**Below-elbow prosthesis with a powered hand, worked by muscle signals**

**Who needs it**
- Adults who have lost a hand below the elbow and want a light arm for everyday tasks.
- We want the first arms on wearers soon, and expect to alter each one after feedback.

**Fit**
- First wearer, right arm: the stump ends 105 mm below the tip of the elbow and tapers from about 68 to 52 mm across.
- Elbow to fingertip: up to 460 mm. Hand: up to 200 mm long and 85 mm across the knuckles.
- Skin-coloured and soft to the touch.
- Put on, fastened and taken off with one hand.

**What it must do**
- Power grip: take a 66 mm drinks can and carry 0.5 kg.
- Fingertip pinch of 4 N, and a key pinch.
- Open to shut within 0.5 s.
- Wrist set by the other hand, at least 40° each way, holding 2 N·m.
- Survive a 100 N push across the knuckles.

**Mass and power**
- 500 g complete.
- 7.4 V supply, 20 W at most.
- 5 hours on a charge, with one ten-second grip a minute.
- The wearer must never be connected to the mains.

**Environment**
- 0 to 40 °C, sweat and light rain, IP22.

**Volume, cost and service**
- 50 arms a year, each socket made to its wearer.
- Up to €1,500 an arm to make, and €8,000 for all tooling.
- Hand and sensors can be replaced without scrapping the socket.

**Making it**
- We have a small assembly and machining workshop. Suppliers offer composites, castings, sheet metal, plastic and metal printing, injection and rubber moulding, thermoforming, textiles and electronics.

**Design reasoning**

**What the grips ask of the drives**

The half-kilogram load puts 5 N on the fingers about 43 mm from the knuckle axis, or 0.22 N·m. The fingers' own weight brings that to 0.23. A stretched skin pulls back with an estimated 0.12 N·m, so the fingers need about 0.35 N·m. The thumb carries the same 5 N at 35 mm from its axis, and with its skin needs about 0.25 N·m.

The pinch is harder. The index tip is 83 mm from the axis, so 4 N there plus the skin takes 0.45 N·m. I want 0.5 N·m available while a grip tightens.

**Three grips from two motors**

One motor with a linkage would be lightest. But a key pinch needs the fingers to close first and the thumb to come down on them afterwards, so the thumb must move alone. One motor per digit would give a better wrap, but five 31 g servos weigh 155 g against 62 g for two, and the arm may weigh only 500 g.

So four fixed, curved fingers swing together from -18° to 80°, and a fixed thumb swings through 90°. Wide open, thumb and index tips are about 95 mm apart, which lets the can in. Fingers at 60° and thumb at 35° make the key pinch. The hand won't adapt to odd shapes as jointed fingers would.

Both drives are metal-geared micro servos: 1.0 N·m at stall, of which I use half, and 330° a second. They cost far less than purpose-made prosthetic drives, and their electronics are inside. At 0.5 N·m the fingertips give (0.5 - 0.12) / 0.083 = 4.6 N.

**Digits held at both ends**

A digit hung on the servo's shaft alone would put every knock into the servo's bearings. Each digit therefore sits on a horn at one end and on a steel pin in an acetal bush at the other. The thumb becomes an A-frame with about 42 mm between its supports. Pins and bushes are the same at both axes.

The palm frame, retainer, finger unit and thumb are powder-printed PA12. At 50 a year this needs no tools, allows pockets and undercuts, and lets a hand be altered between wearers. The bush bores are reamed afterwards. A silicone skin, 1.2 mm thick, covers the skeleton. It needs a mould, as do the conductive silicone electrodes; no other piece that we make does.

Solid digits would weigh about 17 g more, so fingers and thumb are hollow, with walls of about 2 mm and solid tips. The powder leaves through openings toward the knuckle axis and in the thumb's sides, all under the skin. Even if a knock put the 2 N·m at which the horn breaks on the little finger alone, its root would see just under 10 MPa, against 45 for the nylon.

**A wrist that slips before it breaks**

A detent wrist gives only fixed positions, and passes a wrench on to the stump. I use friction: an acetal tube of 31 mm nominal diameter turns in a slit aluminium band. Disc springs of 280 N/mm, squeezed by 0.8 mm, pull the band shut with 224 N. Taken as two rigid jaws hinged opposite the screw, with an assumed friction of 0.2, that holds 4 × 0.2 × 224 N × 15.5 mm = 2.8 N·m. A screw without springs would lose its grip as the acetal shrinks in the cold or creeps.

The screw's shank also lies in a groove of the tube and keeps the hand in. A cross pin stops the turn at 45° each way, before the leads are taut.

**A socket that opens**

A closed socket has to be pulled on, which is awkward with one hand. Mine is a main shell with a flap that opens by 31°, closed by a 25 mm strap that turns back through a ring onto hook and loop. If the wearer pulls with 30 N, the ring carries 60 N.

Carbon laminate would save an estimated 40 g on the main shell, but needs a cast and hand lay-up for each wearer. To spare that work I have drawn it in printed PA12, made thicker: 3 to 5 mm for most of the main shell behind the neck, 2.5 to 4 mm over most of the flap, and 4.5 to 6 mm at the neck where the flap's swing leaves room. Behind the neck both bores are true cones, so the 4 mm foam lining can be laser-cut flat.

**Battery between stump and wrist**

A pack on the upper arm needs a cable across the elbow. The space ahead of the stump is free: about 130 mm, of which the wrist clamp takes some 20. A 90 by 43 mm case fits there, let into the wall between the palm and little-finger sides. A padded wall keeps the stump off the case and wiring.

The pack is a bought two-cell camera type, 7.4 V and 920 mAh, or 6.8 Wh. Each servo draws 0.75 A for one second and then 0.3 A for nine, at 6 V. Averaged over a minute for both, through an 88% converter, that is 0.78 W. With about 0.5 W at rest, the pack lasts 6.8 / 1.28 = 5.3 hours.

The arm has no charging inlet. The wearer changes the pack, which is charged elsewhere. The main switch cuts the servos without help from the processor.

**Signals, leads and water**

Two sensors sit over the flexors and one over the extensors, each with three electrodes. They lie in pockets of the shells, and each has its own plug. The servo leads leave the wrist through a split grommet and run outside the socket to two jacks. Leads that cross the flap's hinge have slack loops.

One sponge sheet seals the lid and the switch. A slit silicone seal closes the port under the case, and the wrist tube's closed floor keeps sweat out of the hand.

**Assembly and repair**

The hand is built first: inserts, servos, retainer, thumb, fingers, wrist parts, then the skin. The case, insert, straps and lining go into the main shell. The sensors are plugged in with the flap lying beside it, and the flap is then screwed on from outside. Then the hand goes in, and last the battery and lid. The hand comes off again with one screw and two plugs. A sensor is changed by taking off the flap and the port seal, and for the flexors the end pad too.

**Check against the brief**

- **Mass, 500 g:** missed. I estimate 538 g; the thick nylon shells are the price of avoiding laminate. Main shell and flap must change to laminate after all. The main shell brings 538 - 40 = 498 g; whether the flap saves enough to make up for what the grip lock and the socket's cover below add has to be worked out.
- **Size:** met. With the fingers wide open, about 425 mm from the lining's edge at the elbow to the fingertip; hand about 182 by 73 mm.
- **Stump fit, feel and one-handed use:** to be tested with the wearer.
- **Skin-coloured and soft:** the hand's silicone skin is both. Missed on the socket, whose shells are near-black, hard nylon and whose case is hard and tan: it needs a soft, skin-coloured cover, whose mass is still to be added, unless the buyer wants this of the hand alone, which is still to be asked.
- **66 mm can:** the opening passes it; the hold is to be tested.
- **0.5 kg:** 0.35 N·m needed against 0.5; holding to be tested. Missed in a long hold: after about seven minutes of unbroken grip the current is cut to limit heat. An estimated 0.36 N·m remains, which is almost no margin, and after about 25 minutes the servos are switched off. A full can or a hot drink must not fall then, so both drives need a lock that keeps load and pinch held without current, slips before a knock bends the thumb's cheek, and that the other hand can release; its room in the palm has to be found, and its effect on closing time tested. Lock and laminate are not yet in the model that follows, and no arm goes to a wearer without the lock.
- **Pinch, 4 N:** 4.6 N calculated when fresh, to be tested, but about 2.9 N after that cut, so missed in a long hold.
- **Key pinch:** the positions are there; force to be tested.
- **Closing in 0.5 s:** 98° / 330° per second = 0.3 s unloaded; to be tested in the skin.
- **Wrist:** 45° each way, met. The 2 N·m is to be tested: I estimate 2.1 N·m after 20 K of cooling, before tolerances. That leaves about 8 N, or 0.03 mm of spring travel, which creep of the acetal can use up, so a spring pack with more reserve or a routine for retightening has to be worked out first.
- **100 N push:** to be tested. I estimate 31 to 34 MPa at the neck's worst edges, depending on the push's direction, against 45 for the nylon, and about 11 mm of give at the hand. Both have to be worked out anew for laminate.
- **7.4 V:** met. **20 W:** met. Both servos stalled would take 18 W / 0.88 = 20.5 W, and endless stall in hot air would bring the converter close to its temperature limit. Its output is therefore limited to 2.4 A, which takes a fifth off its heat: with 0.5 W for the electronics, 6 V × 2.4 A / 0.88 + 0.5 W = 16.9 W, and both drives can still tighten at 0.75 A each. In normal use the processor holds each servo to 0.75 A, which keeps the draw near 11 W.
- **5 hours:** 5.3 calculated; to be tested. Only 6.8 - 5 × 1.28 = 0.4 Wh is left for moving the digits, cold and ageing of the pack, so it isn't shown yet. The draw has to be summed again with the lock, which should spare holding current.
- **No mains connection:** met.
- **IP22 and 0 to 40 °C:** to be tested.
- **Replaceable hand and sensors:** met.
- **Cost and tooling:** not costed. Hobby servos, a printed hand and moulds for only two pieces serve them; laminate, locks and a cover will cost more. Both sums must be priced against €1,500 and €8,000 before release.

One more weak spot: if the thumb is forced from outside, its cheek may start to yield at about 1.2 N·m, well before the replaceable horn, which breaks at about 2 N·m. This stays open: the cheek must be made stronger than the horn, or the thumb's drive must slip below 1.2 N·m.

design.py (build123d, millimetres) builds the pieces and their assembly, and ends with product, the parts list, where each made piece names the folder of its shop programs. Its other words: bodies: what moves as one, the first standing still; joins: how the copies of a body hold; joints: a tree, each at 0 in the pose drawn; after: joints that move first; holds_by: the pair that keeps a setting, or hand, or load; stops: copies that meet at the end of a range; cables: drawn only; order: each copy with the way it comes from, and how far; show: about six seconds of the product at work; stands: false if it is held, hung or bolted down; mounted: what a wall, door or bench holds; slings: cloth or cord fast to two bodies; in_place: wound, tied or threaded where it sits; limbs: a latch, tab or flap that bends as part of its piece; carries: the load of its use; yearly: how many are made in a year; spec: the ratings, loads, sizes and flows of such a product; turn: leaves its place by turning; drives: what moves each axis; tools: tool points with their payload. Part 1 of 3:

FILE: design.py
import functools
import math

from build123d import *


# Right myoelectric forearm prosthesis. The arm lies along Y, fingers toward +Y, back of the hand toward +X, thumb side up.
# Y = 0 is the socket's end face; heights are measured from the wrist's axis.
AXIS_Z = 43.6

# Glove. Palm rows: y, palm side x, back x, half breadth, fullness.
GLOVE_WALL, GLOVE_PLAY, CUFF_Y = 1.2, 0.1, 0.6
PALM_ROWS = [(CUFF_Y, -19.5, 19, 25, 2.2), (13, -21, 22, 25, 2.2), (27, -23, 23.5, 26, 2.3), (45, -25, 20, 29, 2.4), (64, -26, 20, 32.5, 2.5),
             (83, -23.5, 19, 35.5, 2.6), (99, -20, 19.5, 36.5, 2.7), (109, -18.5, 18, 36.5, 2.8), (117.5, -15, 15, 36, 3)]
ACROSS = (0.92, 0.73, 0.49, 0.245, 0, -0.245, -0.49, -0.73, -0.92)  # flanks and middles of the four fingers, as parts of the half breadth
KNUCKLE_ROWS, KNUCKLE_RISE = (6, 7), 0.6
WEBS = [(-2, 120.5, 17.5), (2, 121, -0.5), (0.5, 120, -18.5)]
# Finger rows: x, y, z, thickness, width; the last is the tip.
FINGERS = {
    "index": [(-6.5, 130, 26.5, 19.5, 16.5), (-7, 139, 26.5, 18, 16.5), (-9.5, 147, 26.5, 17.5, 17), (-15.5, 155, 26, 16, 15.5),
              (-21.5, 163, 25.5, 15, 15), (-26, 170.5, 25, 11.5, 13.5), (-29.5, 177, 25)],
    "middle": [(3.5, 130, 8.5, 19.5, 16.5), (4.5, 138, 8.5, 18.5, 16.5), (3.5, 146, 8.5, 19, 17), (-4.5, 154.5, 8.5, 16.5, 16),
               (-14.5, 161.5, 8.5, 15, 15), (-25, 168, 8.5, 12, 13.5), (-31.5, 172, 8.5)],
    "ring": [(2, 129.5, -9.5, 18.5, 16), (2.5, 137, -10, 17.5, 16), (1.5, 145, -10.5, 17.5, 16.5), (-3.5, 153, -11, 15.5, 15),
             (-10, 160.5, -11.5, 14, 14), (-16.5, 167, -11.5, 11.5, 12.5), (-21, 171.5, -11.5)],
    "little": [(-1, 127.5, -27.5, 17.5, 15.5), (-0.5, 133.5, -28.5, 16, 15), (-0.5, 139.5, -29, 15.5, 15), (-2.5, 145.5, -29, 14.5, 14),
               (-5.5, 151, -29, 13, 13), (-8.5, 156, -28.5, 10.5, 11.5), (-11.5, 160.5, -28)]}
# Thumb rows: x, y of the outer edge, x, y of the edge toward the index, width; the last is the tip.
THUMB_Z = 13
THUMB_ROWS = [(-36, 50, -32, 96, 31), (-48.5, 65.5, -41, 94.5, 26), (-60.5, 80, -50, 98, 22), (-70, 92, -56.5, 105, 21),
              (-74, 103, -62, 112.5, 19), (-77.5, 111.5, -69, 118, 16), (-77, 119.5)]
THUMB_ROOT = (2, 6, 15, 19)  # first and last palm row, first and last column that the ball of the thumb grows from
THUMB_PAD, THUMB_PAD_ROW = 0.6, 3  # from this row on the thumb's pad is flattened; 1 would be round
LEAD_OPENING, LEAD_OPENING_X = 12, -6
CREASE_Y, CREASE_SLANT = 89, 32  # the glove folds along this line behind the knuckles, which is its own X axis
RELIEF, CUFF_BAND, SCREW_MARK = 0.45, (3.5, 7.5), 4  # raised on the skin: nails, a band round the cuff, and two spots over the knuckle screws
NAILS = {"index": (12, 9), "middle": (12, 9), "ring": (11, 8.5), "little": (9, 7.5), "thumb": (12, 11)}
LINE_W, LINE_DEPTH, LINE_REACH = 1, 0.3, 0.7  # sunk in the skin: lines across the finger joints, and in the palm from y, z to y, z
PALM_LINES, JOINT_ROWS = [((80, -24), (101, -15)), ((76, -17), (106, -6)), ((78, -11), (107, 1)), ((92, -1), (108, 7))], (1, 3)

# Micro servo and its horn: Z along the output shaft from the case's bottom, X toward the case's far end
SERVO_NEAR, SERVO_FAR, SERVO_W, SERVO_H, SERVO_PLAY = 7, 21.8, 13.8, 26.5, 0.2
EAR_Z, EAR_T, EAR_W, EAR_OUT, EAR_HOLES = 20, 2, 10, 5.4, (-9.85, 24.65)
TOWER_D, TOWER_Z, SHAFT_Z, SPLINE_Z, SPLINE_D, SPLINE_TEETH = 12.6, 30.2, 24, 34, 4.8, 24
LEAD_Z, LEAD_OUT = 3.5, 2
HORN_HUB, HORN_Z0, HORN_Z1, HORN_T, HORN_ARM, HORN_TIP, HORN_PLAY = 8, 30.7, 35.2, 2.2, 9, 6, 0.15
CHEEK_R, CHEEK_Z0, SEAT_Z1 = 8, 27.2, HORN_Z1 + 1
CRADLE_WALL, CRADLE_BACK, SWING_R = 2, 4, 14.8

# Axes
KNUCKLE_X, KNUCKLE_Y, FINGER_SERVO_Z, FINGER_RANGE = -2.5, 99, -1.8, (-18, 80)  # wide open, the hand takes a 66 mm can
THUMB_AT, THUMB_LEAN, THUMB_RANGE = (-14.5, 70.5, THUMB_Z), 10, 90
THUMB_CLEAR = 65  # from here on the fingers pass the thumb and close to a fist
PAYLOAD, GRIP_PADS = 0.5, {"Finger unit-1": (-17, 140, 0), "Thumb-1": (-56, 104, THUMB_Z)}  # kg, and where a power grip bears
TIP_PINCH, KEY_PINCH, THUMB_OPEN = 51, (60, 35), 65  # fingers; fingers and thumb; thumb
WRIST_RANGE, FLAP_RANGE = 45, (0, 31)  # both set by hand

# Pivots opposite the servos
PIN_D, PIN_PLAY, PIN_HEAD, PIN_HEAD_H, PIN_THREAD, PIN_SLOT = 4, 0.1, 7, 1.8, 5, 1
PIN_SCREW, PIN_PITCH, PIN_NECK, PIN_RELIEF, SMALL_EDGE = 3, 0.5, 2.3, 1, 0.3
BUSH_D, BUSH_PRESS, BUSH_L, BUSH_FLANGE, BUSH_FLANGE_T, END_PLAY = 6, 0.08, 4.5, 8, 0.7, 0.4
PIN_SHOULDER = BUSH_L + BUSH_FLANGE_T + 2 * END_PLAY
KNUCKLE_POST_Z, THUMB_POST, THUMB_POST_W = -26.4, 6, 13

# Palm frame and retainer
PALM_WALL, PALM_TOP, FOOT_Y, FOOT_T, BULKHEAD_Y = 3, 85, 23.5, 6, 74
RETAINER_X, RETAINER_Z, RETAINER_SCREWS = -9, 4.5, [(57, -21), (81, -17)]
WINDOW_Y, WINDOW_SIZE, WINDOW_Z = 39.5, (12, 15), 10
# Finger unit: outline of cheeks and bridge, open toward the fingers; the bridge fills the glove under the fingers' roots as a palm pad.
# Thumb: outline (out from its axis, along it) and window of its A-frame.
BRIDGE = [(-10.4, 100), (-11, 105), (-22, 111), (-22, 126), (-45, 150), (-45, 185), (22, 185), (22, 128), (8.5, 116), (5.4, 100)]
THUMB_FRAME_W, THUMB_HUB = 9, 11
THUMB_ARCH = [(10, 11.6), (21, 13), (27, 19), (27, 40), (40, 70), (80, 70)]
THUMB_WINDOW = [(21, -8), (21, 5), (32, 6)]
# The digits are hollow. Each finger's outlet: diameter, and its z as a part of the finger's, so that it opens between the cheeks
DIGIT_WALL, FINGER_OUTLET, THUMB_OUTLET = 2, (7, 0.95), 5
THUMB_CHEEK, THUMB_HEEL = (7, 10.5), 21  # out from the axis, the cheek keeps its width and then meets the strut; along it, the strut's heel begins

# Wrist
FLANGE_D, FLANGE_Y0, FLANGE_RIM, HUB_D, FLANGE_Y1, LEAD_BORE = 39, 10, 3, 34, 24.5, 10
OUTLET_D, OUTLET_Y, OUTLET_ANGLE = 9, 18, 105
FLANGE_BORE, GROMMET_BORE, GROMMET_L = 13, 4, 8  # a servo plug can turn from this bore into the outlet
WRIST_PCD, WRIST_SCREWS, PEG_ANGLE, PEG_D = 19, (45, 165, 270), 345, 3  # unevenly spaced, so that the tube goes on one way only
TUBE_D, TUBE_PLAY, TUBE_Y0, TUBE_Y1, TUBE_BORE, TUBE_FLOOR = 31, 0.05, -20, 12, 25, 3  # its floor is closed and keeps sweat out of the hand
GROOVE_Y, GROOVE_W, GROOVE_D = -14, 3.4, 28.6  # the pinch screw lies 1 deep in it, and holds the hand in against 450 N
STOP_PIN_D, STOP_PIN_L, STOP_PIN_R, STOP_PIN_Y, STOP_PIN_ANGLE = 3, 32, 18, -1.3, 15  # stands out on one side, so that the hand goes in one way only
END_WALL, INSERT_D, INSERT_FLANGE, INSERT_BAND, INSERT_LIP, INSERT_LIP_D, SLIT = 3, 42, 3, 37, 1, 28, 1
INSERT_FLAT, INSERT_PLAY, KEY_HOLE = 19, 0.15, 7.5  # a flat on the flange clocks the insert within 1 degree; the screw's hole in the shell allows 2.5
PINCH_R, PINCH_L, PINCH_SEAT, PINCH_SEAT_D, PINCH_THREAD, LUG_ANGLE = 16, 25, 9.5, 6.2, -5, 27
# Nested pairs of disc springs under the pinch screw's head make it a friction wrist.
# It still holds its 2 N m after 20 K of cooling or 0.05 of creep in the tube
DISC_PAIRS, DISC, DISC_PACK = 7, (6, 3.2, 0.3), 4.45
INSERT_L, PINCH_Z = -TUBE_Y0 - END_WALL + INSERT_LIP, -GROOVE_Y - END_WALL
EDGE, M2_HOLE, M3_HOLE = 0.5, 2.2, 3.4

# Socket. Rows: y, x of the middle, radius. Trim lines: y, degrees round the arm from the back toward the thumb side.
SOCKET_ROWS = [(0, 0.7, 25.8), (-31, -0.9, 27.4), (-62, -2.7, 28.2), (-93, -4.8, 30.4), (-124, -7.3, 32.9), (-155, -9, 35.7),
               (-186, -10.1, 38.7), (-217, -10.4, 40.3), (-248, -10.4, 41.3), (-279, -10.4, 42.2)]
SHELL_WALL, SHELL_NOSE, SHELL_BLANK, PADDING, PAD_GLUE = 2, 8, 7, 4, 0.05
# Behind the wrist each shell's bore is a true cone, so that its padding unrolls flat: y, x of the middle and radius at two places.
MAIN_BORE, MAIN_BORE_Y = ((-47, -2.4, 23.8), (-247, -13, 38.6)), -47
FLAP_BORE, FLAP_BORE_Y = ((-47, -0.7, 22.4), (-247, -16.7, 42)), -66
# Rows of its room: y, and its reach toward the flap, the lower pivot, the flexors' side and the upper pivot
NECK_ROWS = [(-6, 24.1, 22.6, 21, 22.6), (-12, 24.7, 22.6, 21, 22.6), (-19, 29, 22.6, 21, 22.6), (-33, 29, 22.6, 21.4, 24.8), (MAIN_BORE_Y, 29, 25, 24.2, 25.4)]
DOUBLER, DOUBLER_Y = 1.5, -27  # from here to its bore the flap is thicker, where its stop and pivots lever it
FLAP_TUCK = (5.2, 5.2, 2.2, 0, 0, 0, 0, 0, 0, 0)  # the flap narrows to pass inside the side tabs
MAIN_TRIM = [(-11, 20), (-12, 45), (-14, 66), (-18, 77), (-27, 80), (-37, 85), (-44, 95), (-49, 108), (-58, 114), (-76, 115), (-95, 115), (-120, 115),
             (-147, 115), (-169, 114), (-184, 110), (-194, 104), (-203, 96), (-213, 88), (-223, 87), (-231, 95), (-234, 109), (-230, 128),
             (-223, 149), (-215, 174), (-211, 205), (-216, 235), (-228, 262), (-238, 288), (-239, 315), (-231, 336), (-219, 348), (-206, 344),
             (-190, 331), (-170, 324), (-140, 322), (-105, 323), (-70, 325), (-47, 326), (-39, 323), (-33, 314), (-25, 312), (-17.5, 317), (-13, 334), (-12, 355)]
FLAP_TRIM = [(-19.5, 20), (-19.5, 55), (-19.5, 85), (-19.5, 106), (-22, 120), (-30, 121), (-41, 112), (-49, 103), (-54, 94), (-59, 94), (-64, 103),
             (-83, 108), (-107, 109), (-128, 109), (-147, 109), (-168, 109), (-179, 103), (-186, 93), (-191, 78), (-193, 63), (-192, 45), (-188, 26),
             (-187, 10), (-189, -8), (-184, -22), (-170, -29), (-140, -31), (-105, -30), (-70, -29), (-46, -28), (-36, -33), (-32.5, -52), (-32.5, -75),
             (-30, -88), (-22, -88), (-19.5, -74), (-19.5, -45), (-19.5, -15)]
# The paddings overhang the shells at the elbow
MAIN_PAD_TRIM = [(-49, 135), (-48, 118), (-51, 104), (-56.5, 96), (-62, 103), (-70, 107), (-83, 109), (-107, 110), (-128, 110), (-147, 110),
                 (-169, 110), (-184, 107), (-194, 102), (-203, 94), (-213, 86), (-224, 85), (-232.5, 94), (-235.5, 109), (-231.5, 129), (-224.5, 150),
                 (-216, 175), (-212.5, 205), (-217.5, 235), (-229.5, 262), (-239.5, 288), (-242, 316), (-233, 339), (-219, 353), (-205, 347), (-192, 333),
                 (-172, 326), (-152, 323), (-139, 322), (-133, 313), (-131.5, 290), (-130.5, 260), (-130.5, 228), (-131.5, 196), (-132.5, 170), (-131, 152),
                 (-122, 144), (-102, 143), (-78, 143), (-57, 143)]
FLAP_PAD_TRIM = [(-124, 30), (-124, 55), (-124.5, 76), (-128, 92), (-137, 102), (-153, 106), (-170, 106), (-181, 103), (-189, 95), (-196, 86),
                 (-201, 73), (-202, 54), (-201, 34), (-196, 13), (-195, -5), (-187, -20), (-170, -26), (-148, -28), (-131, -26), (-125, -15), (-124, 5)]
PIVOT_Y, PIVOT_ANGLE, PIVOT_R, TAB_R, TONGUE_R, PIVOT_HOLE = -26, 106, 27.2, 22.8, (22, 19.8), 4.4
PIVOT_BOSS, WASHER_D, WASHER_T, WASHER_RIM, WAVE_GAP = 12, 9, 0.8, 0.4, 0.6  # a nylon washer lies in each tab, a wave washer under each screw's head
TONGUE_SWING = 10  # the radius about each pivot that the neck leaves free for the flap's tongue, and half the width of its way in
NUT_FLATS, NUT_TRAP = 7, ((12.4, 1), (9.8, 3.2))  # steps of the boss that traps the lock nut: diameter, height
STUD_AT, STUD_D, STUD_H = (-144, 9), 6, 1.2
WING_HOLE, WING_HOLE_AT = 6, (-218, 109)

# Strap, ring and tab
WEB_W, WEB_HOLE, TAB_T, STRAP_T, TAPE_T, TAPE_W = 25, 3.1, 1.2, 1.5, 1, 20
TAB_AT, TAB_SWIVEL, TAB_SEAT, TAB_TAIL, TAB_REACH, TAB_CLOSE, TAB_GAP = (-132, 136), 4, 0.3, 6, 11.5, 25, 0.04
RING_WIRE, RING_L, RING_W, RING_R, RING_GAP, RING_TILT = 2.5, 29, 17, 3.2, 0.1, 19
STRAP_Y, STRAP_SEAT, STRAP_SWIVEL, STRAP_SLOPE, STRAP_TAIL = -143.5, 0.7, 8, 6, 8
STRAP_RUNS, STRAP_EASE, STRAP_FOLD = (54, 92, 44), 20, 3
LOOP_L, HOOK_L = 42, 40  # the strap crosses the flap, turns in the ring 112 from its rivet and lays the hooks on the loops
RIVET_HEAD, RIVET_HEAD_H, RIVET_D, RIVET_GRIP, RIVET_SQUEEZE = 8.5, 1.2, 3, 4.5, 0.25
RIVET_UPSET = (5, 0.25, 0.7)  # the 7 mm post stands 2.5 proud and spreads inside its cap: diameter, from, to

# Battery case: X toward the hand, Z out of the socket from the ledge of its lid. It is let into the wall ahead of the stump, and its crowned face
# lies flush in a slight swelling on the flexors' side. With the wrist turned to its stop, it is in line with the palm.
CASE_AT, CASE_PROUD = (-81, 228), 0.8
CASE_L, CASE_W, CASE_R, CROWN, CROWN_R = 90, 43, 3, 9.5, 35
CASE_FLANGE, CASE_WALL, CASE_DEPTH, CASE_PLAY, COLLAR_DEPTH = 1.5, 1.6, 14.5, 0.2, 8  # below the ledge
SWELLING = [(0, 9.2), (12, 7.1), (22.4, 1.1), (25, -4), (24, -11), (14, -18), (0, -20)]  # half of its section
SWELLING_ROWS = [(-63, 0.86), (-54, 0.96), (-45, 1), (-27, 1), (-9, 1), (9, 1), (27, 1), (45, 1), (52, 0.94), (59, 0.8)]  # x, and its size there
LID_L, LID_RIM, LID_LEDGE, LID_PLAY, LID_WALL, LID_SCREW_X = 80, 1.3, 1.6, 0.4, 1.6, 34.6
LID_TAB, LID_HOOK, LID_HOOK_Y, LID_HOOK_Z = (1.7, 31), (1.7, 5, 1.6), 6, 4.8
LID_SEAM_X, LID_SEAM, LID_NOTCH = -35, (0.8, 0.4), (2.5, 3, 0.8)  # a line across the lid, with a nick for a fingernail at each end; the last size is the depth
GASKET, GASKET_FITTED = 2, 1.4  # one sheet of sponge seals the lid's rim and the switch's top, and is the skin over the button
LID_SCREW, LID_SCREW_NECK, LID_SCREW_HEAD, LID_POST, KEEPER = (3, 10, 4), 2.2, (7, 2.3), 6.4, (2, 1)  # thread, length, threaded length; a coin turns it
# The socket is made for a stump that ends 105 below the tip of the elbow. A padded wall parts its room from the case and the wiring
STUMP_WALL, STUMP_WALL_GAP, CABLE_SLOT, PLUG_WAY = 2, 1.2, 2.4, (7, 9, -21)  # the way for a sensor's plug: width, height, z of its middle
STUMP_BACKING = 3  # under the case's flange the wall is so much thicker, as the stump pushes on it
# Electrics
BATTERY, BATTERY_Z, BATTERY_KEY, BATTERY_PAD, PAD_SIZE = (45.4, 32.5, 15.1), -13.9, 3, 3, (30, 18, 2)  # camera pack of the NB-10L's size; the key is one bevelled edge
HEEL, HEEL_H, HEEL_RAMP, RAIL_Y = 1, 4, 3, 9  # a low heel holds the pack up to its connector, and leaves it room to tilt out
BOARD, BOARD_AT = (34, 36, 1.6), (25.4, 0, -8)
BOARD_HOLES, BOARD_RESTS = [(-13.7, -15), (10.5, 15)], [(-14, 15.5), (-3, 15.8), (-3, -15.8), (13, -15.5)]
PLUGS = {"PH3": (4.5, 7.9, 6, 8), "GH3": (4.3, 7, 4.1, 6.6)}  # JST top-entry headers: depth, width, height, height with the plug
HEADERS = {"J2": ("PH3", 10, -0.5), "J3": ("PH3", 0.5, -0.5), "J4": ("GH3", 11, 7), "J5": ("GH3", 2.6, 7), "J6": ("GH3", -5.8, 7)}  # kind, x, y under the board
PLUG_GRIP, PLUG_PITCH = 0.04, 2
PORT_AT, PORT, PORT_Z, PORT_LEDGE = (2.6, 3.2), (27, 17, 3), -20.5, 1  # under the headers, so that each lead is unplugged from inside the socket
SEAL_T, SEAL_GRIP, SEAL_SLIT = 3, (0.7, 0.4), 0.2  # its oversize at each end closes the slits; that at each side seals the rim
# The connector's block ends flush with the board's edge; both stop the pack while the strips still spring back
CONTACTS_AT, CONTACT_BLOCK, CONTACT_PITCH, CONTACT_FOOT = (-14.5, 3), (5, 10, 5.5), 3, 0.9  # the strips' feet lie so far behind the block's middle
CONTACT, CONTACT_SQUEEZE = (2.4, 0.15), 0.65  # strip: width, thickness; the squeeze counts to the corner that its nose is rounded from
SWITCH_AT, SWITCH, SWITCH_PITCH, SWITCH_HOLE, KNOB, KNOB_TRAVEL = (-6, -7), (12.7, 6.6, 6.4), 4.7, 1.7, (3, 7), 3.4
BUTTON_AT, BUTTON_H, BUTTON_HOLE, LAMP_AT, LIGHT_PIPE = (-5.5, 9), 5.5, 8, (-13.5, 11), (3, 11)
SWITCH_DISH, BUTTON_DISH, DISH_FLOOR = (17, 10), (11, 11), 1.2  # knob and button lie under the lid's face
CAP_NOSE, CAP_FLANGE, CAP_HEAD, CAP_PLAY = (4, 1.6), (7.4, 1), (5.4, 3.4), 0.3  # the button's cap, from the gasket up: diameter and height of each step
SENSOR_Y, SENSOR_ANGLES, FLAP_SENSOR_ANGLE, MAIN_SINK, FLAP_SINK = -168, (206, 249), 35, 1.1, 0.5  # sunk in the bores, so that they lie level with the padding
SENSOR, SENSOR_WALL, SENSOR_FACE, SENSOR_BOARD, POTTING_KEY = (37, 17, 5.1), 1.3, 1, (34, 14, 0.8), (0.45, 0.7, 1.5)  # key: depth, from, to
ELECTRODE, ELECTRODE_FLANGE, ELECTRODE_PITCH, ELECTRODE_SQUEEZE = (6, 9, 1.6), (8, 11.5, 1.6), 10, 0.35
SENSOR_LEAD_X, SENSOR_LEAD_Z, SOLDER_ROOM = 15.5, 1.15, (2.6, 6.6)
CABLE_SINK = 0.8  # each sensor's cable lies at the bottom of an open slit in the padding, and lifts out with its sensor
JACK_AT, JACK_SLANT, JACK, JACK_FOOT, JACK_WIRES_X, SERVO_PLUG = (-111, 96), 20, (9, 9.6, 4.2), (3, 0.7), -2.5, (14, 7.8, 2.6)
JACK_SLOT, THUMB_JACK_AT = (8.4, 5, 0.5), (-92, 306)  # the slot passes the lead's inner plug, and the jack's foot closes it
WIRE_D, WIRE_PITCH, SENSOR_CABLE, LEAD_BEND = 1.2, 1.25, 1.5, 5.8
CLIPS_AT, CLIP, CLIP_SLOT, CLIP_SEAT = [(-73, FLAP_SENSOR_ANGLE), (-73, 75), (-92, 83)], (6, 7, 0.8), (4, 1.5), 0.4  # one for the sensor's cable, two for the jack's wires

LOW = (Align.CENTER, Align.CENTER, Align.MIN)
CUT = Mode.SUBTRACT
ARM = Plane((0, 0, 0), (1, 0, 0), (0, 1, 0))  # Z along the arm
FINGER_SERVO = Plane((KNUCKLE_X, KNUCKLE_Y, FINGER_SERVO_Z), (0, -1, 0), (0, 0, 1))
THUMB_SERVO = Plane(THUMB_AT, (0, 0, -1), (math.sin(math.radians(THUMB_LEAN)), -math.cos(math.radians(THUMB_LEAN)), 0))
FINGER_HORN, THUMB_HORN = FINGER_SERVO.location, THUMB_SERVO.location * Rot(0, 0, 90)
FINGER_PIVOT = Pos(KNUCKLE_X, KNUCKLE_Y, KNUCKLE_POST_Z) * Rot(180, 0, 0)
THUMB_PIVOT = THUMB_SERVO.location * Pos(0, 0, -THUMB_POST) * Rot(180, 0, 0)
GLOVE = Pos(KNUCKLE_X, CREASE_Y, 0) * Rot(0, 0, -CREASE_SLANT)
INSERT = Plane((0, -END_WALL, 0), (-1, 0, 0), (0, -1, 0))


def block(x0, x1, y0, y1, z0, z1):
    return Solid.make_box(x1 - x0, y1 - y0, z1 - z0, Plane((x0, y0, z0)))


def rod(d, z0, z1, x=0, y=0):
    return Solid.make_cylinder(d / 2, z1 - z0, Plane((x, y, z0)))


def radial(angle):
    """The way out from the arm's axis."""
    return Vector(math.cos(math.radians(angle)), 0, math.sin(math.radians(angle)))


# ---- The hand's form: rings through the rows, joined by one smooth skin that branches into the five digits

def palm_ring(y, x0, x1, half, fullness, inset=0, knuckles=0):
    def at(u, side, rise=0):
        return Vector((x0 + x1) / 2 + side * ((x1 - x0) / 2 - inset) * (1 - abs(u) ** fullness) ** (1 / fullness) + rise, y, u * (half - inset))
    return [at(1, 0), *(at(u, 1, knuckles * (1 if k % 2 else -1)) for k, u in enumerate(ACROSS)), at(-1, 0), *(at(u, -1) for u in ACROSS[::-1])]


def finger_rings(rows):
    rings = []
    for k, (x, y, z, thick, wide) in enumerate(rows[:-1]):
        along = Vector(rows[k + 1][:2]) - Vector(rows[k - 1][:2]) if k else Vector(0, 1)
        back = along.normalized().cross(Vector(0, 0, 1))
        rings.append([Vector(x, y, z + wide / 2 * math.cos(t)) + back * (thick / 2 * math.sin(t)) for t in (i * math.pi / 4 for i in range(8))])
    return rings


def thumb_rings():
    def across(t, row):
        return -abs(math.cos(t)) ** THUMB_PAD if row >= THUMB_PAD_ROW and math.cos(t) < 0 else math.cos(t)
    return [[Vector((xa + xb) / 2, (ya + yb) / 2, THUMB_Z + wide / 2 * math.sin(t)) + Vector(xa - xb, ya - yb) * (across(t, row) / 2)
             for t in (i * math.pi / 8 for i in range(16))] for row, (xa, ya, xb, yb, wide) in enumerate(THUMB_ROWS[:-1])]


def control_net(points, quads):
    """Corner, edge and inner poles of the bicubic patches over a cage of quads."""
    fans, inner, beside, rim = {}, {}, {}, {}
    turns = [q[i:] + q[:i] for q in quads for i in range(4)]
    for turn in turns:
        fans.setdefault(turn[0], []).append(turn)
    sides = {turn[:2] for turn in turns}
    for v, a in (side for side in sides if side[::-1] not in sides):
        rim.setdefault(v, []).append(a)
        rim.setdefault(a, []).append(v)
    for v, a, d, b in turns:
        n = 4 if v in rim else len(fans[v])
        inner[v, a] = (points[v] * n + (points[a] + points[b]) * 2 + points[d]) / (n + 5)
        for other in (a, b):
            beside.setdefault((v, other), []).append(inner[v, a])
    edge = {(v, a): (p[0] + p[1]) / 2 if len(p) == 2 else (points[v] * 2 + points[a]) / 3 for (v, a), p in beside.items()}
    round_about = {v: [edge[v, a] for a in rim[v]] if v in rim else [inner[t[:2]] for t in fans[v]] for v in fans}
    return {v: sum(p, Vector()) / len(p) for v, p in round_about.items()}, edge, inner


def pulled_through(points, aims, quads):
    """The cage, moved until its skin passes through the aims."""
    for _ in range(4):
        corner = control_net(points, quads)[0]
        points = [p + (aims[v] - corner[v]) * 1.3 if v in aims else p for v, p in enumerate(points)]
    return points


@functools.cache
def hand_cage():
    points, quads = [], []

    def named(ring):
        points.extend(Vector(p) for p in ring)
        return list(range(len(points) - len(ring), len(points)))

    def tube(first, rings, tip=None):
        rows = [first, *map(named, rings)]
        quads.extend((a[i - 1], a[i], b[i], b[i - 1]) for a, b in zip(rows, rows[1:]) for i in range(len(a)))
        if tip:
            last, (pole,) = rows[-1], named([tip])
            quads.extend((last[i - 2], last[i - 1], last[i], pole) for i in range(0, len(last), 2))
        return rows

    rings = [palm_ring(*row, knuckles=KNUCKLE_RISE * (k in KNUCKLE_ROWS)) for k, row in enumerate(PALM_ROWS)]
    palm = tube(named(rings[0]), rings[1:])
    top = palm[-1]
    flanks = [top[0], *named(WEBS), top[10]]
    for k, rows in enumerate(FINGERS.values()):
        tube([flanks[k], *top[2 * k + 1:2 * k + 4], flanks[k + 1], *top[17 - 2 * k:20 - 2 * k]], finger_rings(rows), rows[-1])
    r0, r1, c0, c1 = THUMB_ROOT
    root = {v for row in palm[r0:r1 + 1] for v in row[c0:c1 + 1]}
    quads[:] = [q for q in quads if not root.issuperset(q)]
    loop = [*palm[r0][c0:c1], *(row[c1] for row in palm[r0:r1]), *palm[r1][c1:c0:-1], *(row[c0] for row in palm[r1:r0:-1])]
    thumb = tube(loop[2:] + loop[:2], thumb_rings(), (*THUMB_ROWS[-1], THUMB_Z))
    blends = root.union(thumb[1], top)  # the skin rounds these off instead of passing through them
    return pulled_through(points, {v: p for v, p in enumerate(points) if v not in blends}, quads), quads, palm[0]


@functools.cache
def hand_skin(inset):
    """The skin's faces, so far inside the glove's outside, and the wire round its cuff."""
    points, quads, cuff = hand_cage()
    corner, edge, inner = control_net(points, quads)
    if inset:
        normal = dict.fromkeys(corner, Vector())
        for v, a, _, b in (q[i:] + q[:i] for q in quads for i in range(4)):
            normal[v] += (edge[v, a] - corner[v]).cross(edge[v, b] - corner[v])
        normal = {v: Vector(n.X, 0 if v in cuff else n.Y, n.Z).normalized() for v, n in normal.items()}
        points = [p - normal[v] * inset if v in normal else p for v, p in enumerate(points)]
        corner, edge, inner = control_net(pulled_through(points, {v: p - normal[v] * inset for v, p in corner.items()}, quads), quads)
    faces = [Face.make_bezier_surface([[corner[a], edge[a, d], edge[d, a], corner[d]], [edge[a, b], inner[a, b], inner[d, a], edge[d, c]],
                                       [edge[b, a], inner[b, c], inner[c, d], edge[c, d]], [corner[b], edge[b, c], edge[c, b], corner[c]]]) for a, b, c, d in quads]
    return faces, Wire([f.edges().sort_by(Axis.Y)[0] for f in faces[:len(cuff)]])


@functools.cache
def hand_form(inset):
    faces, cuff = hand_skin(inset)
    return Solid(Shell([*faces, Face(cuff)]))


def lead_opening():
    return rod(LEAD_OPENING, 12, 40, LEAD_OPENING_X, OUTLET_Y)


def nail_bed(digit):
    """On the digit's centre line under the middle of its nail: X toward the tip, Z through the nail."""
    if digit == "thumb":
        a, b = (Vector((row[0] + row[2]) / 2, (row[1] + row[3]) / 2, THUMB_Z) for row in THUMB_ROWS[-3:-1])
    else:
        a, b = (Vector(row[:3]) for row in FINGERS[digit][-3:-1])
    along = (b - a).normalized()
    back = along.cross(Vector(0, 0, -1 if digit == "thumb" else 1))
    return Plane(b - along * 2.5, z_dir=back + along * 0.3, x_dir=along - back * 0.3)


@functools.cache
def reliefs():
    """What the mould raises on the closed skin."""
    with BuildPart() as raised:
        for digit, (length, width) in NAILS.items():
            with BuildSketch(nail_bed(digit).offset(1)):
                RectangleRounded(length, width, 0.42 * width)
        extrude(amount=9)
        add([ARM * rod(70, *CUFF_BAND), *(rod(SCREW_MARK, 25, 40, KNUCKLE_X, KNUCKLE_Y + out) for out in (0, HORN_ARM))])
        add(hand_form(-RELIEF), clean=False, mode=Mode.INTERSECT)
        add(hand_form(GLOVE_WALL / 2), clean=False, mode=CUT)
    return raised.part


@functools.cache
def skin_lines():
    with BuildPart() as lines:
        with BuildSketch(Plane.YZ.offset(-8)):
            for a, b in ((Vector(a), Vector(b)) for a, b in PALM_LINES):
                with Locations((a + b) / 2):
                    SlotOverall((b - a).length, LINE_W, rotation=math.degrees(math.atan2(b.Y - a.Y, b.X - a.X)))
        extrude(amount=-25)
        for rows in FINGERS.values():
            for k in JOINT_ROWS:
                inward = (Vector(rows[k - 1][:2]) - Vector(rows[k + 1][:2])).cross(Vector(0, 0, 1))
                with BuildSketch(Plane(rows[k][:3], (0, 0, 1), inward)), Locations((0, LINE_W)):
                    SlotOverall(LINE_REACH * rows[k][4], LINE_W)
        extrude(amount=12)
        add(hand_form(LINE_DEPTH), clean=False, mode=CUT)
    return lines.part


@functools.cache
def make_glove():
    (outside, outer_cuff), (inside, inner_cuff) = hand_skin(0), hand_skin(GLOVE_WALL)
    with BuildPart() as glove:
        add(GLOVE.inverse() * Solid(Shell([*outside, *inside, Face(outer_cuff, [inner_cuff])])), clean=False)
        add(GLOVE.inverse() * reliefs(), clean=False)
        add([GLOVE.inverse() * lead_opening(), GLOVE.inverse() * skin_lines()], clean=False, mode=CUT)
    return glove.part


# ---- Skeleton

@functools.cache
def palm_form(inset):
    return Solid.make_loft([Wire(Edge.make_spline(palm_ring(*row, inset), periodic=True, parameters=list(range(21)))) for row in PALM_ROWS[1:7]])


def horn_outline(play=0):
    with BuildSketch() as outline:
        Circle(HORN_HUB / 2 + play)
        with Locations((-HORN_ARM, 0)):
            Circle(HORN_TIP / 2 + play)
        make_hull()
    return outline.sketch


def insert_hole(thread, depth):
    """For a heat-set insert that goes in from Z = 0, with a lead-in."""
    return rod(thread + 1, -depth, 0).fuse(Solid.make_cone(thread / 2 + 0.5, thread / 2 + 0.8, 0.3, Plane((0, 0, -0.3))))


@functools.cache
def horn_seat(slot_top=SEAT_Z1):
    """What a digit leaves free for its horn, the horn's screw and the servo's gear tower, and the slot that lets the spline in."""
    with BuildPart() as seat:
        with BuildSketch(Plane.XY.offset(HORN_Z1 - HORN_T)):
            add(horn_outline(HORN_PLAY))
        extrude(amount=SEAT_Z1 - HORN_Z1 + HORN_T)
        add(rod(HORN_HUB + 2 * HORN_PLAY, HORN_Z0 - 1, HORN_Z1))
        add(block(0, CHEEK_R + 1, -SPLINE_D / 2 - 0.4, SPLINE_D / 2 + 0.4, HORN_Z0 - 1, slot_top))
        add(block(-TOWER_D / 2 - 0.4, 15, -15, 15, EAR_Z, HORN_Z0))
        add(Pos(-HORN_ARM, 0, HORN_Z1 - HORN_T) * insert_hole(2, 4.5))
    return seat.part


@functools.cache
def servo_room():
    """The servo's pocket, open toward the palm (-Y), with the ways for its ears, its lead and a driver."""
    side, near, far = SERVO_W / 2 + SERVO_PLAY, -SERVO_NEAR - SERVO_PLAY, SERVO_FAR + SERVO_PLAY
    with BuildPart() as room:
        add(block(near, far, -30, side, -SERVO_PLAY, HORN_Z0))
        add(block(near - EAR_OUT, far + EAR_OUT, -30, EAR_W / 2 + SERVO_PLAY, EAR_Z, SERVO_H))
        add(block(-SWING_R, near, -30, side + CRADLE_BACK, -CRADLE_WALL - 0.4, 9))
        with Locations(*[(x, 0, EAR_Z) for x in EAR_HOLES]):
            add(insert_hole(2, 4.5))
            Cylinder(2.6, 32, align=LOW)
    return room.part


def servo_cradle(floor):
    side = SERVO_W / 2
    with BuildPart() as cradle:
        add(block(-SERVO_NEAR - 6.4, SERVO_FAR + 6.4, -side, side + SERVO_PLAY + CRADLE_BACK, -floor, EAR_Z))
        add(rod(2 * SWING_R - 1.2, -floor, EAR_Z).fuse(block(0, 40, -15, 15, -floor, EAR_Z)), mode=Mode.INTERSECT)
    return cradle.part


def thumb_cradle():
    """The pivot's post is a block that runs back into the finger servo's cradle; it and the floor end level with that servo's ear."""
    side, end = SERVO_W / 2, THUMB_Z - FINGER_SERVO_Z - EAR_Z
    with BuildPart() as cradle:
        add(servo_cradle(CRADLE_WALL + SERVO_PLAY))
        add(block(end, end + THUMB_POST_W, -side, side + CRADLE_BACK, -THUMB_POST, 0))
        add(block(-SWING_R, end, -SWING_R, SWING_R, -THUMB_POST, 0), mode=CUT)
    return cradle.part


def retainer_room(play):
    return block(-40, RETAINER_X + play, FOOT_Y + FOOT_T + 0.3 - play, PALM_TOP + play, -40, RETAINER_Z + play)


def palm_windows():
    with BuildPart() as windows:
        with BuildSketch(Plane.YZ):
            with Locations((WINDOW_Y, WINDOW_Z), (WINDOW_Y, -WINDOW_Z)):
                RectangleRounded(*WINDOW_SIZE, 4)
        extrude(amount=30, both=True)
    return windows.part


@functools.cache
def make_palm_frame():
    outside, foot_top = palm_form(GLOVE_WALL + GLOVE_PLAY), FOOT_Y + FOOT_T
    with BuildPart() as frame:
        add(palm_form(GLOVE_WALL + GLOVE_PLAY + PALM_WALL))
        add([block(-40, 40, 0, foot_top, -40, 40), block(-40, 40, BULKHEAD_Y, BULKHEAD_Y + 2.4, -40, 40)], mode=CUT)
        hollow = frame.part
        add(outside, mode=Mode.REPLACE)
        add([hollow, block(-40, 40, 0, FOOT_Y, -40, 40), palm_windows(), retainer_room(0.2)], mode=CUT)
        # The back runs on as a guard over the finger servo; the thumb swings through the open corner.
        add([block(-40, 9, PALM_TOP, 120, -40, 40), block(0, 40, PALM_TOP, 120, 21, 40), block(0, 40, PALM_TOP, 120, -40, -21)], mode=CUT)
        add(THUMB_SERVO * block(-40, CHEEK_R + 0.7, -40, 6, -20, HORN_Z1 + 3.5), mode=CUT)
        # Cradles, pivot posts and the ribs that tie them to the back
        add([THUMB_SERVO * thumb_cradle(), FINGER_SERVO * servo_cradle(CRADLE_WALL)])
        add(block(KNUCKLE_X + SERVO_W / 2 + SERVO_PLAY, KNUCKLE_X + SERVO_W / 2 + CRADLE_BACK, BULKHEAD_Y + 1, KNUCKLE_Y + 2, KNUCKLE_POST_Z + 1, 0))
        with BuildSketch(Plane.XY.offset(KNUCKLE_POST_Z)):
            with Locations((KNUCKLE_X, KNUCKLE_Y)):
                Circle(CHEEK_R)
                Rectangle(12, KNUCKLE_Y - BULKHEAD_Y - 1, align=(Align.CENTER, Align.MAX))
        extrude(amount=7)
        ribs = [block(-5, 30, 52, BULKHEAD_Y + 1, -15, -12), block(-2, 30, 52, 61, 14, 18), block(5, 30, BULKHEAD_Y + 1, KNUCKLE_Y + 2, 11, 15),
                *(Plane((RETAINER_X, y, z), z_dir=(1, 0, 0)) * rod(6.5, 0, 40) for y, z in RETAINER_SCREWS)]
        add([rib & palm_form(GLOVE_WALL + GLOVE_PLAY + 1) for rib in ribs])
        add([THUMB_SERVO * servo_room(), FINGER_SERVO * servo_room(), THUMB_PIVOT * insert_hole(3, THUMB_POST + 1), FINGER_PIVOT * insert_hole(3, 8)], mode=CUT)
        add([Plane((RETAINER_X, y, z), z_dir=(-1, 0, 0)) * insert_hole(2, 5) for y, z in RETAINER_SCREWS], mode=CUT)
        # Ways for the finger servo's lead, and through the foot for the thumb's horn
        add(block(-1, 10, BULKHEAD_Y - 1, PALM_TOP + 8, FINGER_SERVO_Z - 8.3, FINGER_SERVO_Z - 2.3), mode=CUT)
        with BuildSketch(Plane(THUMB_HORN).offset(HORN_Z1)):
            add(horn_outline(0.6))
        extrude(amount=16, mode=CUT)
        # The foot: pilot for the wrist flange, lead hole, inserts and a clocking peg
        add([ARM * rod(HUB_D + 0.3, FOOT_Y - 1, FLANGE_Y1), ARM * rod(LEAD_BORE, FOOT_Y, foot_top + 1)], mode=CUT)
        add([Plane(radial(a) * WRIST_PCD / 2 + Vector(0, FLANGE_Y1), z_dir=(0, -1, 0)) * insert_hole(3, FOOT_T) for a in WRIST_SCREWS], mode=CUT)
        add(Pos(radial(PEG_ANGLE) * WRIST_PCD / 2) * (ARM * rod(PEG_D - 0.3, FLANGE_Y1 - 2.5, FLANGE_Y1 + 1)))
    return frame.part


@functools.cache
def make_retainer():
    """The ball of the little finger: it closes the palm over the leads and bears on both servos."""
    inner = palm_form(GLOVE_WALL + GLOVE_PLAY + 1)
    with BuildPart() as retainer:
        add(palm_form(GLOVE_WALL + GLOVE_PLAY))
        add(palm_form(GLOVE_WALL + GLOVE_PLAY + PALM_WALL), mode=CUT)
        add(retainer_room(-0.2), mode=Mode.INTERSECT)
        add(block(-40, RETAINER_X - 0.2, 53, PALM_TOP - 1, 0, RETAINER_Z - 1) & inner)
        add([(Plane((RETAINER_X, y, z), z_dir=(-1, 0, 0)) * rod(7, 0, 30)) & inner for y, z in RETAINER_SCREWS])
        add(palm_windows(), mode=CUT)
        add([servo * block(-15, SERVO_FAR + 6.7, -SERVO_W / 2 - 0.05, 15, -CRADLE_WALL - SERVO_PLAY - END_PLAY, SERVO_H + 3) for servo in (THUMB_SERVO, FINGER_SERVO)], mode=CUT)
        for y, z in RETAINER_SCREWS:
            add([Plane((RETAINER_X, y, z), z_dir=(-1, 0, 0)) * hole for hole in (rod(2.4, -1, 3), rod(4.6, 2, 30))], mode=CUT)
    return retainer.part


def bush_seat():
    """Bore for a pivot bush, and room for the pin's head; Z = 0 is the face of the post."""
    return [rod(BUSH_D, 0, PIN_SHOULDER), rod(PIN_HEAD + 1, PIN_SHOULDER - END_PLAY, PIN_SHOULDER + 10)]


def finger_hollow(rows):
    """It follows the finger's form up to the solid tip, and opens toward the knuckle axis, where the powder gets out."""
    (d, part), thinner = FINGER_OUTLET, 2 * (GLOVE_WALL + GLOVE_PLAY + DIGIT_WALL)
    rings = finger_rings([(KNUCKLE_X, KNUCKLE_Y + SWING_R - 1, part * rows[0][2], d, d),
                          *((x, y, z, thick - thinner, wide - thinner) for x, y, z, thick, wide in rows[:-1])])
    return Solid.make_loft([Wire(Edge.make_spline(ring, periodic=True, parameters=list(range(9)))) for ring in rings], ruled=True)


def thumb_hollow():
    """Between the struts and the solid tip; a hole across it lets the powder out at both sides."""
    inset, sections = GLOVE_WALL + GLOVE_PLAY + DIGIT_WALL, []
    for xa, ya, xb, yb, wide in THUMB_ROWS[2:5]:
        depth = Vector(xb - xa, yb - ya)
        across = Plane(((xa + xb) / 2, (ya + yb) / 2, THUMB_Z), (0, 0, 1), Vector(-depth.Y, depth.X))
        sections.append(Wire(Edge.make_ellipse(wide / 2 - inset, depth.length / 2 - inset, across)))
    xa, ya, xb, yb, _ = THUMB_ROWS[3]
    return [Solid.make_loft(sections, ruled=True), rod(THUMB_OUTLET, THUMB_Z - 15, THUMB_Z + 15, (xa + xb) / 2, (ya + yb) / 2)]


@functools.cache
def make_finger_unit():
    """Four fixed, curved fingers on a bridge, with a cheek at each end."""
    inner_cheek = KNUCKLE_POST_Z - END_PLAY - BUSH_FLANGE_T
    with BuildPart() as unit:
        with BuildSketch(Plane.XY.offset(FINGER_SERVO_Z + HORN_Z1)):
            Polygon(*BRIDGE[::-1], align=None)
            with Locations((KNUCKLE_X, KNUCKLE_Y)):
                Circle(CHEEK_R)
        extrude(amount=-80)
        add(hand_form(GLOVE_WALL + GLOVE_PLAY), clean=False, mode=Mode.INTERSECT)
        add(rod(2 * SWING_R, inner_cheek, FINGER_SERVO_Z + CHEEK_Z0, KNUCKLE_X, KNUCKLE_Y), clean=False, mode=CUT)
        add([FINGER_HORN * horn_seat(), *(FINGER_PIVOT * hole for hole in bush_seat())], clean=False, mode=CUT)
        add([finger_hollow(rows) for rows in FINGERS.values()], clean=False, mode=CUT)
    return unit.part


def thumb_cheek():
    """It runs at its full width into the lower strut, and closes to a ring round the horn's hub beyond the spline's end."""
    half = [(0, CHEEK_R), (-THUMB_CHEEK[0], CHEEK_R), (-THUMB_CHEEK[1], THUMB_FRAME_W / 2)]
    with BuildPart() as cheek:
        with BuildSketch(Plane.XY.offset(CHEEK_Z0)):
            Circle(CHEEK_R)
            Polygon(*half, *[(x, -y) for x, y in half[::-1]], align=None)
        extrude(amount=SEAT_Z1 - CHEEK_Z0)
    return cheek.part


@functools.cache
def make_thumb():
    """A fixed, curved digit on an A-frame: the lower strut ends on the horn, the upper one on the pivot."""
    side = Plane(THUMB_AT, -THUMB_SERVO.y_dir, (0, 0, -1))
    hub0 = THUMB_POST + END_PLAY + BUSH_FLANGE_T
    outline = [(0, -HORN_Z1), (0, -HORN_Z0), (4, -HORN_Z0), (4, -CHEEK_Z0), (11, -CHEEK_Z0), (SWING_R, -THUMB_HEEL), (SWING_R, hub0 - 3), (SWING_R - 3, hub0),
               (0, hub0), (0, hub0 + BUSH_L), *THUMB_ARCH, (80, -HORN_Z1)]
    with BuildPart() as thumb:
        with BuildSketch(side):
            Polygon(*outline[::-1], align=None)
            with BuildSketch(mode=CUT) as window:
                Polygon(*THUMB_WINDOW[::-1], align=None)
                fillet(window.vertices(), 1.2)
        extrude(amount=15, both=True)
        # The struts are flat; the digit swells out of them until it fills the glove.
        with BuildSketch(Plane(THUMB_AT, (-2, 3, 0), (3, 2, 0))):
            half = [(-60, THUMB_FRAME_W / 2), (20, THUMB_FRAME_W / 2), (44, 13), (90, 13)]
            Polygon(*[(s, -w) for s, w in half], *half[::-1], align=None)
        extrude(amount=60, both=True, mode=Mode.INTERSECT)
        add(hand_form(GLOVE_WALL + GLOVE_PLAY), clean=False, mode=Mode.INTERSECT)
        add([THUMB_HORN * thumb_cheek(), THUMB_PIVOT * rod(THUMB_HUB, hub0 - THUMB_POST, hub0 - THUMB_POST + BUSH_L)], clean=False)
        add([THUMB_HORN * horn_seat(SPLINE_Z + END_PLAY), *(THUMB_PIVOT * hole for hole in bush_seat())], clean=False, mode=CUT)
        add(thumb_hollow(), clean=False, mode=CUT)
    return thumb.part


def turned(*profile):
    """A piece about Z through (radius, z) corners."""
    with BuildPart() as piece:
        with BuildSketch(Plane.XZ):
            with BuildLine():
                Polyline(*profile, close=True)
            make_face()
        revolve(axis=Axis.Z)
    return piece.part

@functools.cache
def make_pivot_pin():
    """Slotted shoulder screw; Z = 0 is the shoulder's seat."""
    r, top, screw_r = (PIN_D - PIN_PLAY) / 2, PIN_SHOULDER + PIN_HEAD_H, PIN_SCREW / 2
    with BuildPart() as pin:
        add(turned((0, -PIN_THREAD), (screw_r - EDGE, -PIN_THREAD), (screw_r, EDGE - PIN_THREAD), (screw_r, -PIN_RELIEF), (PIN_NECK / 2, -PIN_RELIEF), (PIN_NECK / 2, 0),
                   (r, 0), (r, PIN_SHOULDER), (PIN_HEAD / 2, PIN_SHOULDER), (PIN_HEAD / 2, top - SMALL_EDGE), (PIN_HEAD / 2 - SMALL_EDGE, top), (0, top)))
        with Locations((0, 0, top - PIN_SLOT)):
            Box(PIN_HEAD + 1, PIN_SLOT, PIN_SLOT, align=LOW, mode=CUT)
    return pin.part


@functools.cache
def make_pivot_bush():
    r, top = (BUSH_D + BUSH_PRESS) / 2, BUSH_FLANGE_T + BUSH_L
    return turned((PIN_D / 2, 0), (BUSH_FLANGE / 2, 0), (BUSH_FLANGE / 2, BUSH_FLANGE_T), (r, BUSH_FLANGE_T), (r, top - SMALL_EDGE), (r - SMALL_EDGE, top),
                  (PIN_D / 2 + SMALL_EDGE, top), (PIN_D / 2, top - SMALL_EDGE))


# ---- Wrist. Flange and tube are drawn about Z, which is the arm's Y.

def wrist_holes():
    return [(WRIST_PCD / 2 * radial(a).X, -WRIST_PCD / 2 * radial(a).Z) for a in (*WRIST_SCREWS, PEG_ANGLE)]


@functools.cache
def make_wrist_flange():
    rim, hub, seat, bore = FLANGE_D / 2, HUB_D / 2, TUBE_D / 2, FLANGE_BORE / 2
    *screws, peg = wrist_holes()
    with BuildPart() as flange:
        add(turned((bore, TUBE_Y1), (seat, TUBE_Y1), (seat, FLANGE_Y0 + EDGE), (seat + EDGE, FLANGE_Y0), (rim - EDGE, FLANGE_Y0), (rim, FLANGE_Y0 + EDGE),
                   (rim, FLANGE_Y0 + FLANGE_RIM - EDGE), (rim - EDGE, FLANGE_Y0 + FLANGE_RIM), (hub, FLANGE_Y0 + FLANGE_RIM), (hub, FLANGE_Y1 - EDGE),
                   (hub - EDGE, FLANGE_Y1), (bore, FLANGE_Y1)))
        with Locations(Plane.XY.offset(FLANGE_Y1)):
            with Locations(*screws):
                Hole(M3_HOLE / 2)
            with Locations(peg):
                Hole(PEG_D / 2)
        with Locations(Rot(0, 0, -OUTLET_ANGLE) * Pos(0, 0, OUTLET_Y) * Rot(0, 90, 0)):
            Cylinder(OUTLET_D / 2, rim + 1, align=LOW, mode=CUT)
    return flange.part


@functools.cache
def make_wrist_tube():
    r, bore, floor = (TUBE_D - TUBE_PLAY) / 2, TUBE_BORE / 2, TUBE_Y1 - TUBE_FLOOR
    g0, g1 = GROOVE_Y - GROOVE_W / 2, GROOVE_Y + GROOVE_W / 2
    with BuildPart() as tube:
        add(turned((bore, TUBE_Y0), (r - EDGE, TUBE_Y0), (r, TUBE_Y0 + EDGE), (r, g0), (GROOVE_D / 2, g0), (GROOVE_D / 2, g1), (r, g1), (r, TUBE_Y1 - EDGE),
                   (r - EDGE, TUBE_Y1), (0, TUBE_Y1), (0, floor), (bore, floor)))
        with Locations(Plane.XY.offset(TUBE_Y1)):
            with Locations(*wrist_holes()[:3]):
                Hole(M3_HOLE / 2)
        with Locations(Rot(0, 0, -STOP_PIN_ANGLE) * Pos(0, 0, STOP_PIN_Y) * Rot(0, 90, 0)):
            Cylinder(STOP_PIN_D / 2, STOP_PIN_L, mode=CUT)
    return tube.part


def band_outline():
    """The clamp band's corners on the +Y side: where the lug ends, and where its flank meets the band."""
    leave = LUG_ANGLE + math.degrees(math.acos(INSERT_BAND / INSERT_D))
    return Vector(INSERT_D / 2, 0).rotate(Axis.Z, LUG_ANGLE), Vector(INSERT_BAND / 2, 0).rotate(Axis.Z, leave)


@functools.cache
def make_socket_insert():
    """A flange that is bonded into the socket, and a slit band that the pinch screw draws round the wrist tube."""
    r, bore, lip = INSERT_D / 2, TUBE_D / 2, INSERT_L - INSERT_LIP
    lug, flank = band_outline()
    with BuildPart() as insert:
        add(turned((bore + EDGE, 0), (r - EDGE, 0), (r, EDGE), (r, INSERT_L), (INSERT_LIP_D / 2, INSERT_L), (INSERT_LIP_D / 2, lip), (bore, lip), (bore, EDGE)))
        with BuildSketch(Plane.XY.offset(INSERT_FLANGE)):
            with BuildLine():
                ThreePointArc((lug.X, -lug.Y), (r + 0.1, 0), lug)
                Line(lug, flank)
                ThreePointArc(flank, (-INSERT_BAND / 2, 0), (flank.X, -flank.Y))
                Line((flank.X, -flank.Y), (lug.X, -lug.Y))
            band = make_face(mode=Mode.PRIVATE)
            Circle(r + 2)
            add(band, mode=CUT)
        extrude(amount=INSERT_L, mode=CUT)
        add([block(0, r + 1, -r, r, INSERT_FLANGE, INSERT_FLANGE + SLIT), block(0, r + 1, -SLIT / 2, SLIT / 2, INSERT_FLANGE + SLIT / 2, INSERT_L)], mode=CUT)
        add(block(-r, r, INSERT_FLAT, r + 1, 0, INSERT_FLANGE), mode=CUT)
        across = Plane((PINCH_R, 0, PINCH_Z), z_dir=(0, 1, 0))
        add([across * rod(3, -r, 0), across * rod(M3_HOLE, PINCH_THREAD, r), across * rod(PINCH_SEAT_D, PINCH_SEAT, r)], mode=CUT)
    return insert.part



def socket_row(y):
    """The socket's middle and radius at y."""
    a, b = next((a, b) for a, b in zip(SOCKET_ROWS, SOCKET_ROWS[1:]) if y >= b[0])
    t = (y - a[0]) / (b[0] - a[0])
    return Vector(a[1] + t * (b[1] - a[1]), y, 0), a[2] + t * (b[2] - a[2])


def socket_point(y, angle, out=0):
    middle, radius = socket_row(y)
    return middle + radial(angle) * (radius + out)


def socket_face(y, angle, out=0):
    """Tangent to the socket: X toward the hand, Z outward."""
    along = (socket_point(y + 8, angle) - socket_point(y - 8, angle)).normalized()
    return Plane(socket_point(y, angle, out), along, radial(angle) - along * radial(angle).dot(along))


@functools.cache
def forearm(inset, flap=False):
    sections = []
    for (y, x, radius), tuck in zip(SOCKET_ROWS, FLAP_TUCK):
        across = Plane((x, y, 0), radial(PIVOT_ANGLE - 90) * (1 if not flap else -1), (0, 1, 0))
        sections.append(Wire(Edge.make_ellipse(radius - inset, radius - inset - tuck * flap, across)))
    return Solid.make_loft(sections)


@functools.cache
def cone_of(bore):
    """The bore's apex, with Z along its axis toward the elbow, and its taper in radians."""
    (y0, x0, r0), (y1, x1, r1) = bore
    run = Vector(x1 - x0, y1 - y0)
    return Plane(Vector(x0, y0) - run * (r0 / (r1 - r0)), Vector(0, 0, 1).cross(run), run), math.atan2(r1 - r0, run.length)


def bore_face(bore, y, angle, inward=0):
    """Tangent to the bore, square under that place of the outside: X toward the hand, Z toward the skin."""
    apex, taper = cone_of(bore)
    at = apex.to_local_coords(socket_point(y, angle))
    line = Plane(apex.location * Rot(0, 0, math.degrees(math.atan2(at.Y, at.X))) * Rot(0, math.degrees(taper), 0))
    return Plane(line.from_local_coords((-inward, 0, at.Z * math.cos(taper) + math.hypot(at.X, at.Y) * math.sin(taper))), -line.z_dir, -line.x_dir)


def bore_room(bore, inset=0):
    """Its seam lies on the side where the shell is open."""
    apex, taper = cone_of(bore)
    start, end = (apex.to_local_coords(socket_row(y)[0]).Z for y in (-35, -260))
    radii = [z * math.tan(taper) - inset / math.cos(taper) for z in (start, end)]
    return apex.location * Rot(0, 0, PIVOT_ANGLE + (90 if bore == FLAP_BORE else -70)) * Solid.make_cone(*radii, end - start, Plane.XY.offset(start))


def length_of(room, y0, y1):
    return room & (ARM * rod(140, y0, y1))


def trimmed(wall, trim, keep, place=socket_point):
    """The wall, cut square to its face along a trim line; the side that holds the point keep stays."""
    runs = [0]
    for a, b in zip(trim, trim[1:] + trim[:1]):
        runs.append(runs[-1] + (socket_point(*b) - socket_point(*a)).length)
    rails = []
    for out in (-13, 4):
        points = [place(y, angle, out) for y, angle in trim]
        rail = Edge.make_spline(points, periodic=True, parameters=runs)
        knots = [0, *(rail.param_at_point(point) for point in points[4::4]), 1]
        rails.append([rail.trim(a, b) for a, b in zip(knots, knots[1:])])
    knife = Shell([Face.make_surface_from_curves(*pair) for pair in zip(*rails)])
    return next(part for part in wall.split(knife, keep=Keep.ALL) if part.is_inside(keep))


def sensor_pocket():
    with BuildPart() as pocket:
        with BuildSketch():
            RectangleRounded(SENSOR[0] + 0.4, SENSOR[1] + 0.4, 2.2)
        extrude(amount=SENSOR[2])
    return pocket.part


def sensor_window():
    """Close round the sensor. Its sides are square to the padding, and so lean toward the socket's axis."""
    with BuildPart() as window:
        for z, play in ((-1, 4.8), (7, 0.2)):
            with BuildSketch(Plane.XY.offset(z)):
                RectangleRounded(SENSOR[0] + 2, SENSOR[1] + play, 2.5)
        loft()
    return window.part


def jack_slot(depth):
    with BuildPart() as slot:
        with BuildSketch(Pos(-JACK_FOOT[0] / 2, 0, 1)):
            RectangleRounded(*JACK_SLOT)
        extrude(amount=-depth - 1)
    return slot.part


def neck_room():
    sections = []
    for y, toward, lower, away, upper in NECK_ROWS:
        across = Plane(socket_row(y)[0], radial(PIVOT_ANGLE - 90), (0, 1, 0))
        quarters = (toward, lower), (away, lower), (away, upper), (toward, upper)
        sections.append(Wire([Edge.make_ellipse(*reach, across, 90 * k, 90 * k + 90) for k, reach in enumerate(quarters)]))
    return Solid.make_loft(sections, ruled=True)


def swelling():
    """It carries the socket's face up to the crown of the case, and fades out at both ends."""
    outline, foot = SWELLING[::-1] + [(-y, z) for y, z in SWELLING[1:-1]], SWELLING[-1][1]
    return Solid.make_loft([Wire(Edge.make_spline([(x, y * size, foot + (z - foot) * size) for y, z in outline], periodic=True)) for x, size in SWELLING_ROWS])


def case_blank(play=0):
    """A flange that lies on a shoulder of the socket, and the tub under it."""
    tub_l = CASE_L / 2 + OPENING[0] + CASE_WALL
    with BuildPart() as blank:
        with BuildSketch(Plane.XY.offset(-CASE_FLANGE)):
            RectangleRounded(CASE_L + 2 * play, CASE_W + 2 * play, CASE_R + play)
        extrude(amount=CASE_FLANGE + CROWN + 3)
        with BuildSketch(), Locations(((CASE_L - tub_l) / 2, 0)):
            RectangleRounded(tub_l + 2 * play, 2 * (OPENING[1] + CASE_WALL + play), CASE_R + play)
        extrude(amount=-CASE_DEPTH - CASE_WALL - play)
    return blank.part


def stump_wall():
    """It is fast to the shell beside the case; elsewhere the paddings pass round it."""
    slab = CASE * block(STUMP_X, BACKING_X, -40, 40, -60, CROWN)
    web = CASE * block(STUMP_X, BACKING_X, -40, 40, -CASE_DEPTH, CROWN)
    return [slab & bore_room(MAIN_BORE, PADDING + STUMP_WALL_GAP), web & bore_room(MAIN_BORE, -1)]


def cable_entry(seat):
    """Where a flexor sensor's cable meets the middle of the stump's wall, in the case's coordinates."""
    start, ahead = (CASE.to_local_coords((seat * Pos(x, 0, SENSOR_LEAD_Z)).position) for x in (0, 1))
    return start + (ahead - start) * ((STUMP_X + STUMP_WALL / 2 - start.X) / (ahead.X - start.X))


def cable_way(seat):
    """A groove from the sensor to the stump's wall, another down that wall, and a window that passes the plug."""
    entry, (wide, high, z) = cable_entry(seat), PLUG_WAY
    reach = (CASE.from_local_coords(entry) - seat.position).length
    return [seat * block(0, reach, -CABLE_SLOT / 2, CABLE_SLOT / 2, MAIN_SINK - CABLE_SINK, 3),
            CASE * block(STUMP_X - 1, STUMP_X + STUMP_WALL + 1, entry.Y - CABLE_SLOT / 2, entry.Y + CABLE_SLOT / 2, z, entry.Z),
            CASE * block(STUMP_X - 1, BACKING_X + 1, entry.Y - wide / 2, entry.Y + wide / 2, z - high / 2, z + high / 2)]


def jack_seat():
    return block(-JACK[0] / 2 - JACK_FOOT[0], JACK[0] / 2, -JACK[1] / 2, JACK[1] / 2, -2, 0)


def nut_trap():
    """Z = 0 is the tongue's inner face."""
    with BuildPart() as trap:
        add([rod(d, -high, 0.6) for d, high in NUT_TRAP])
    return trap.part
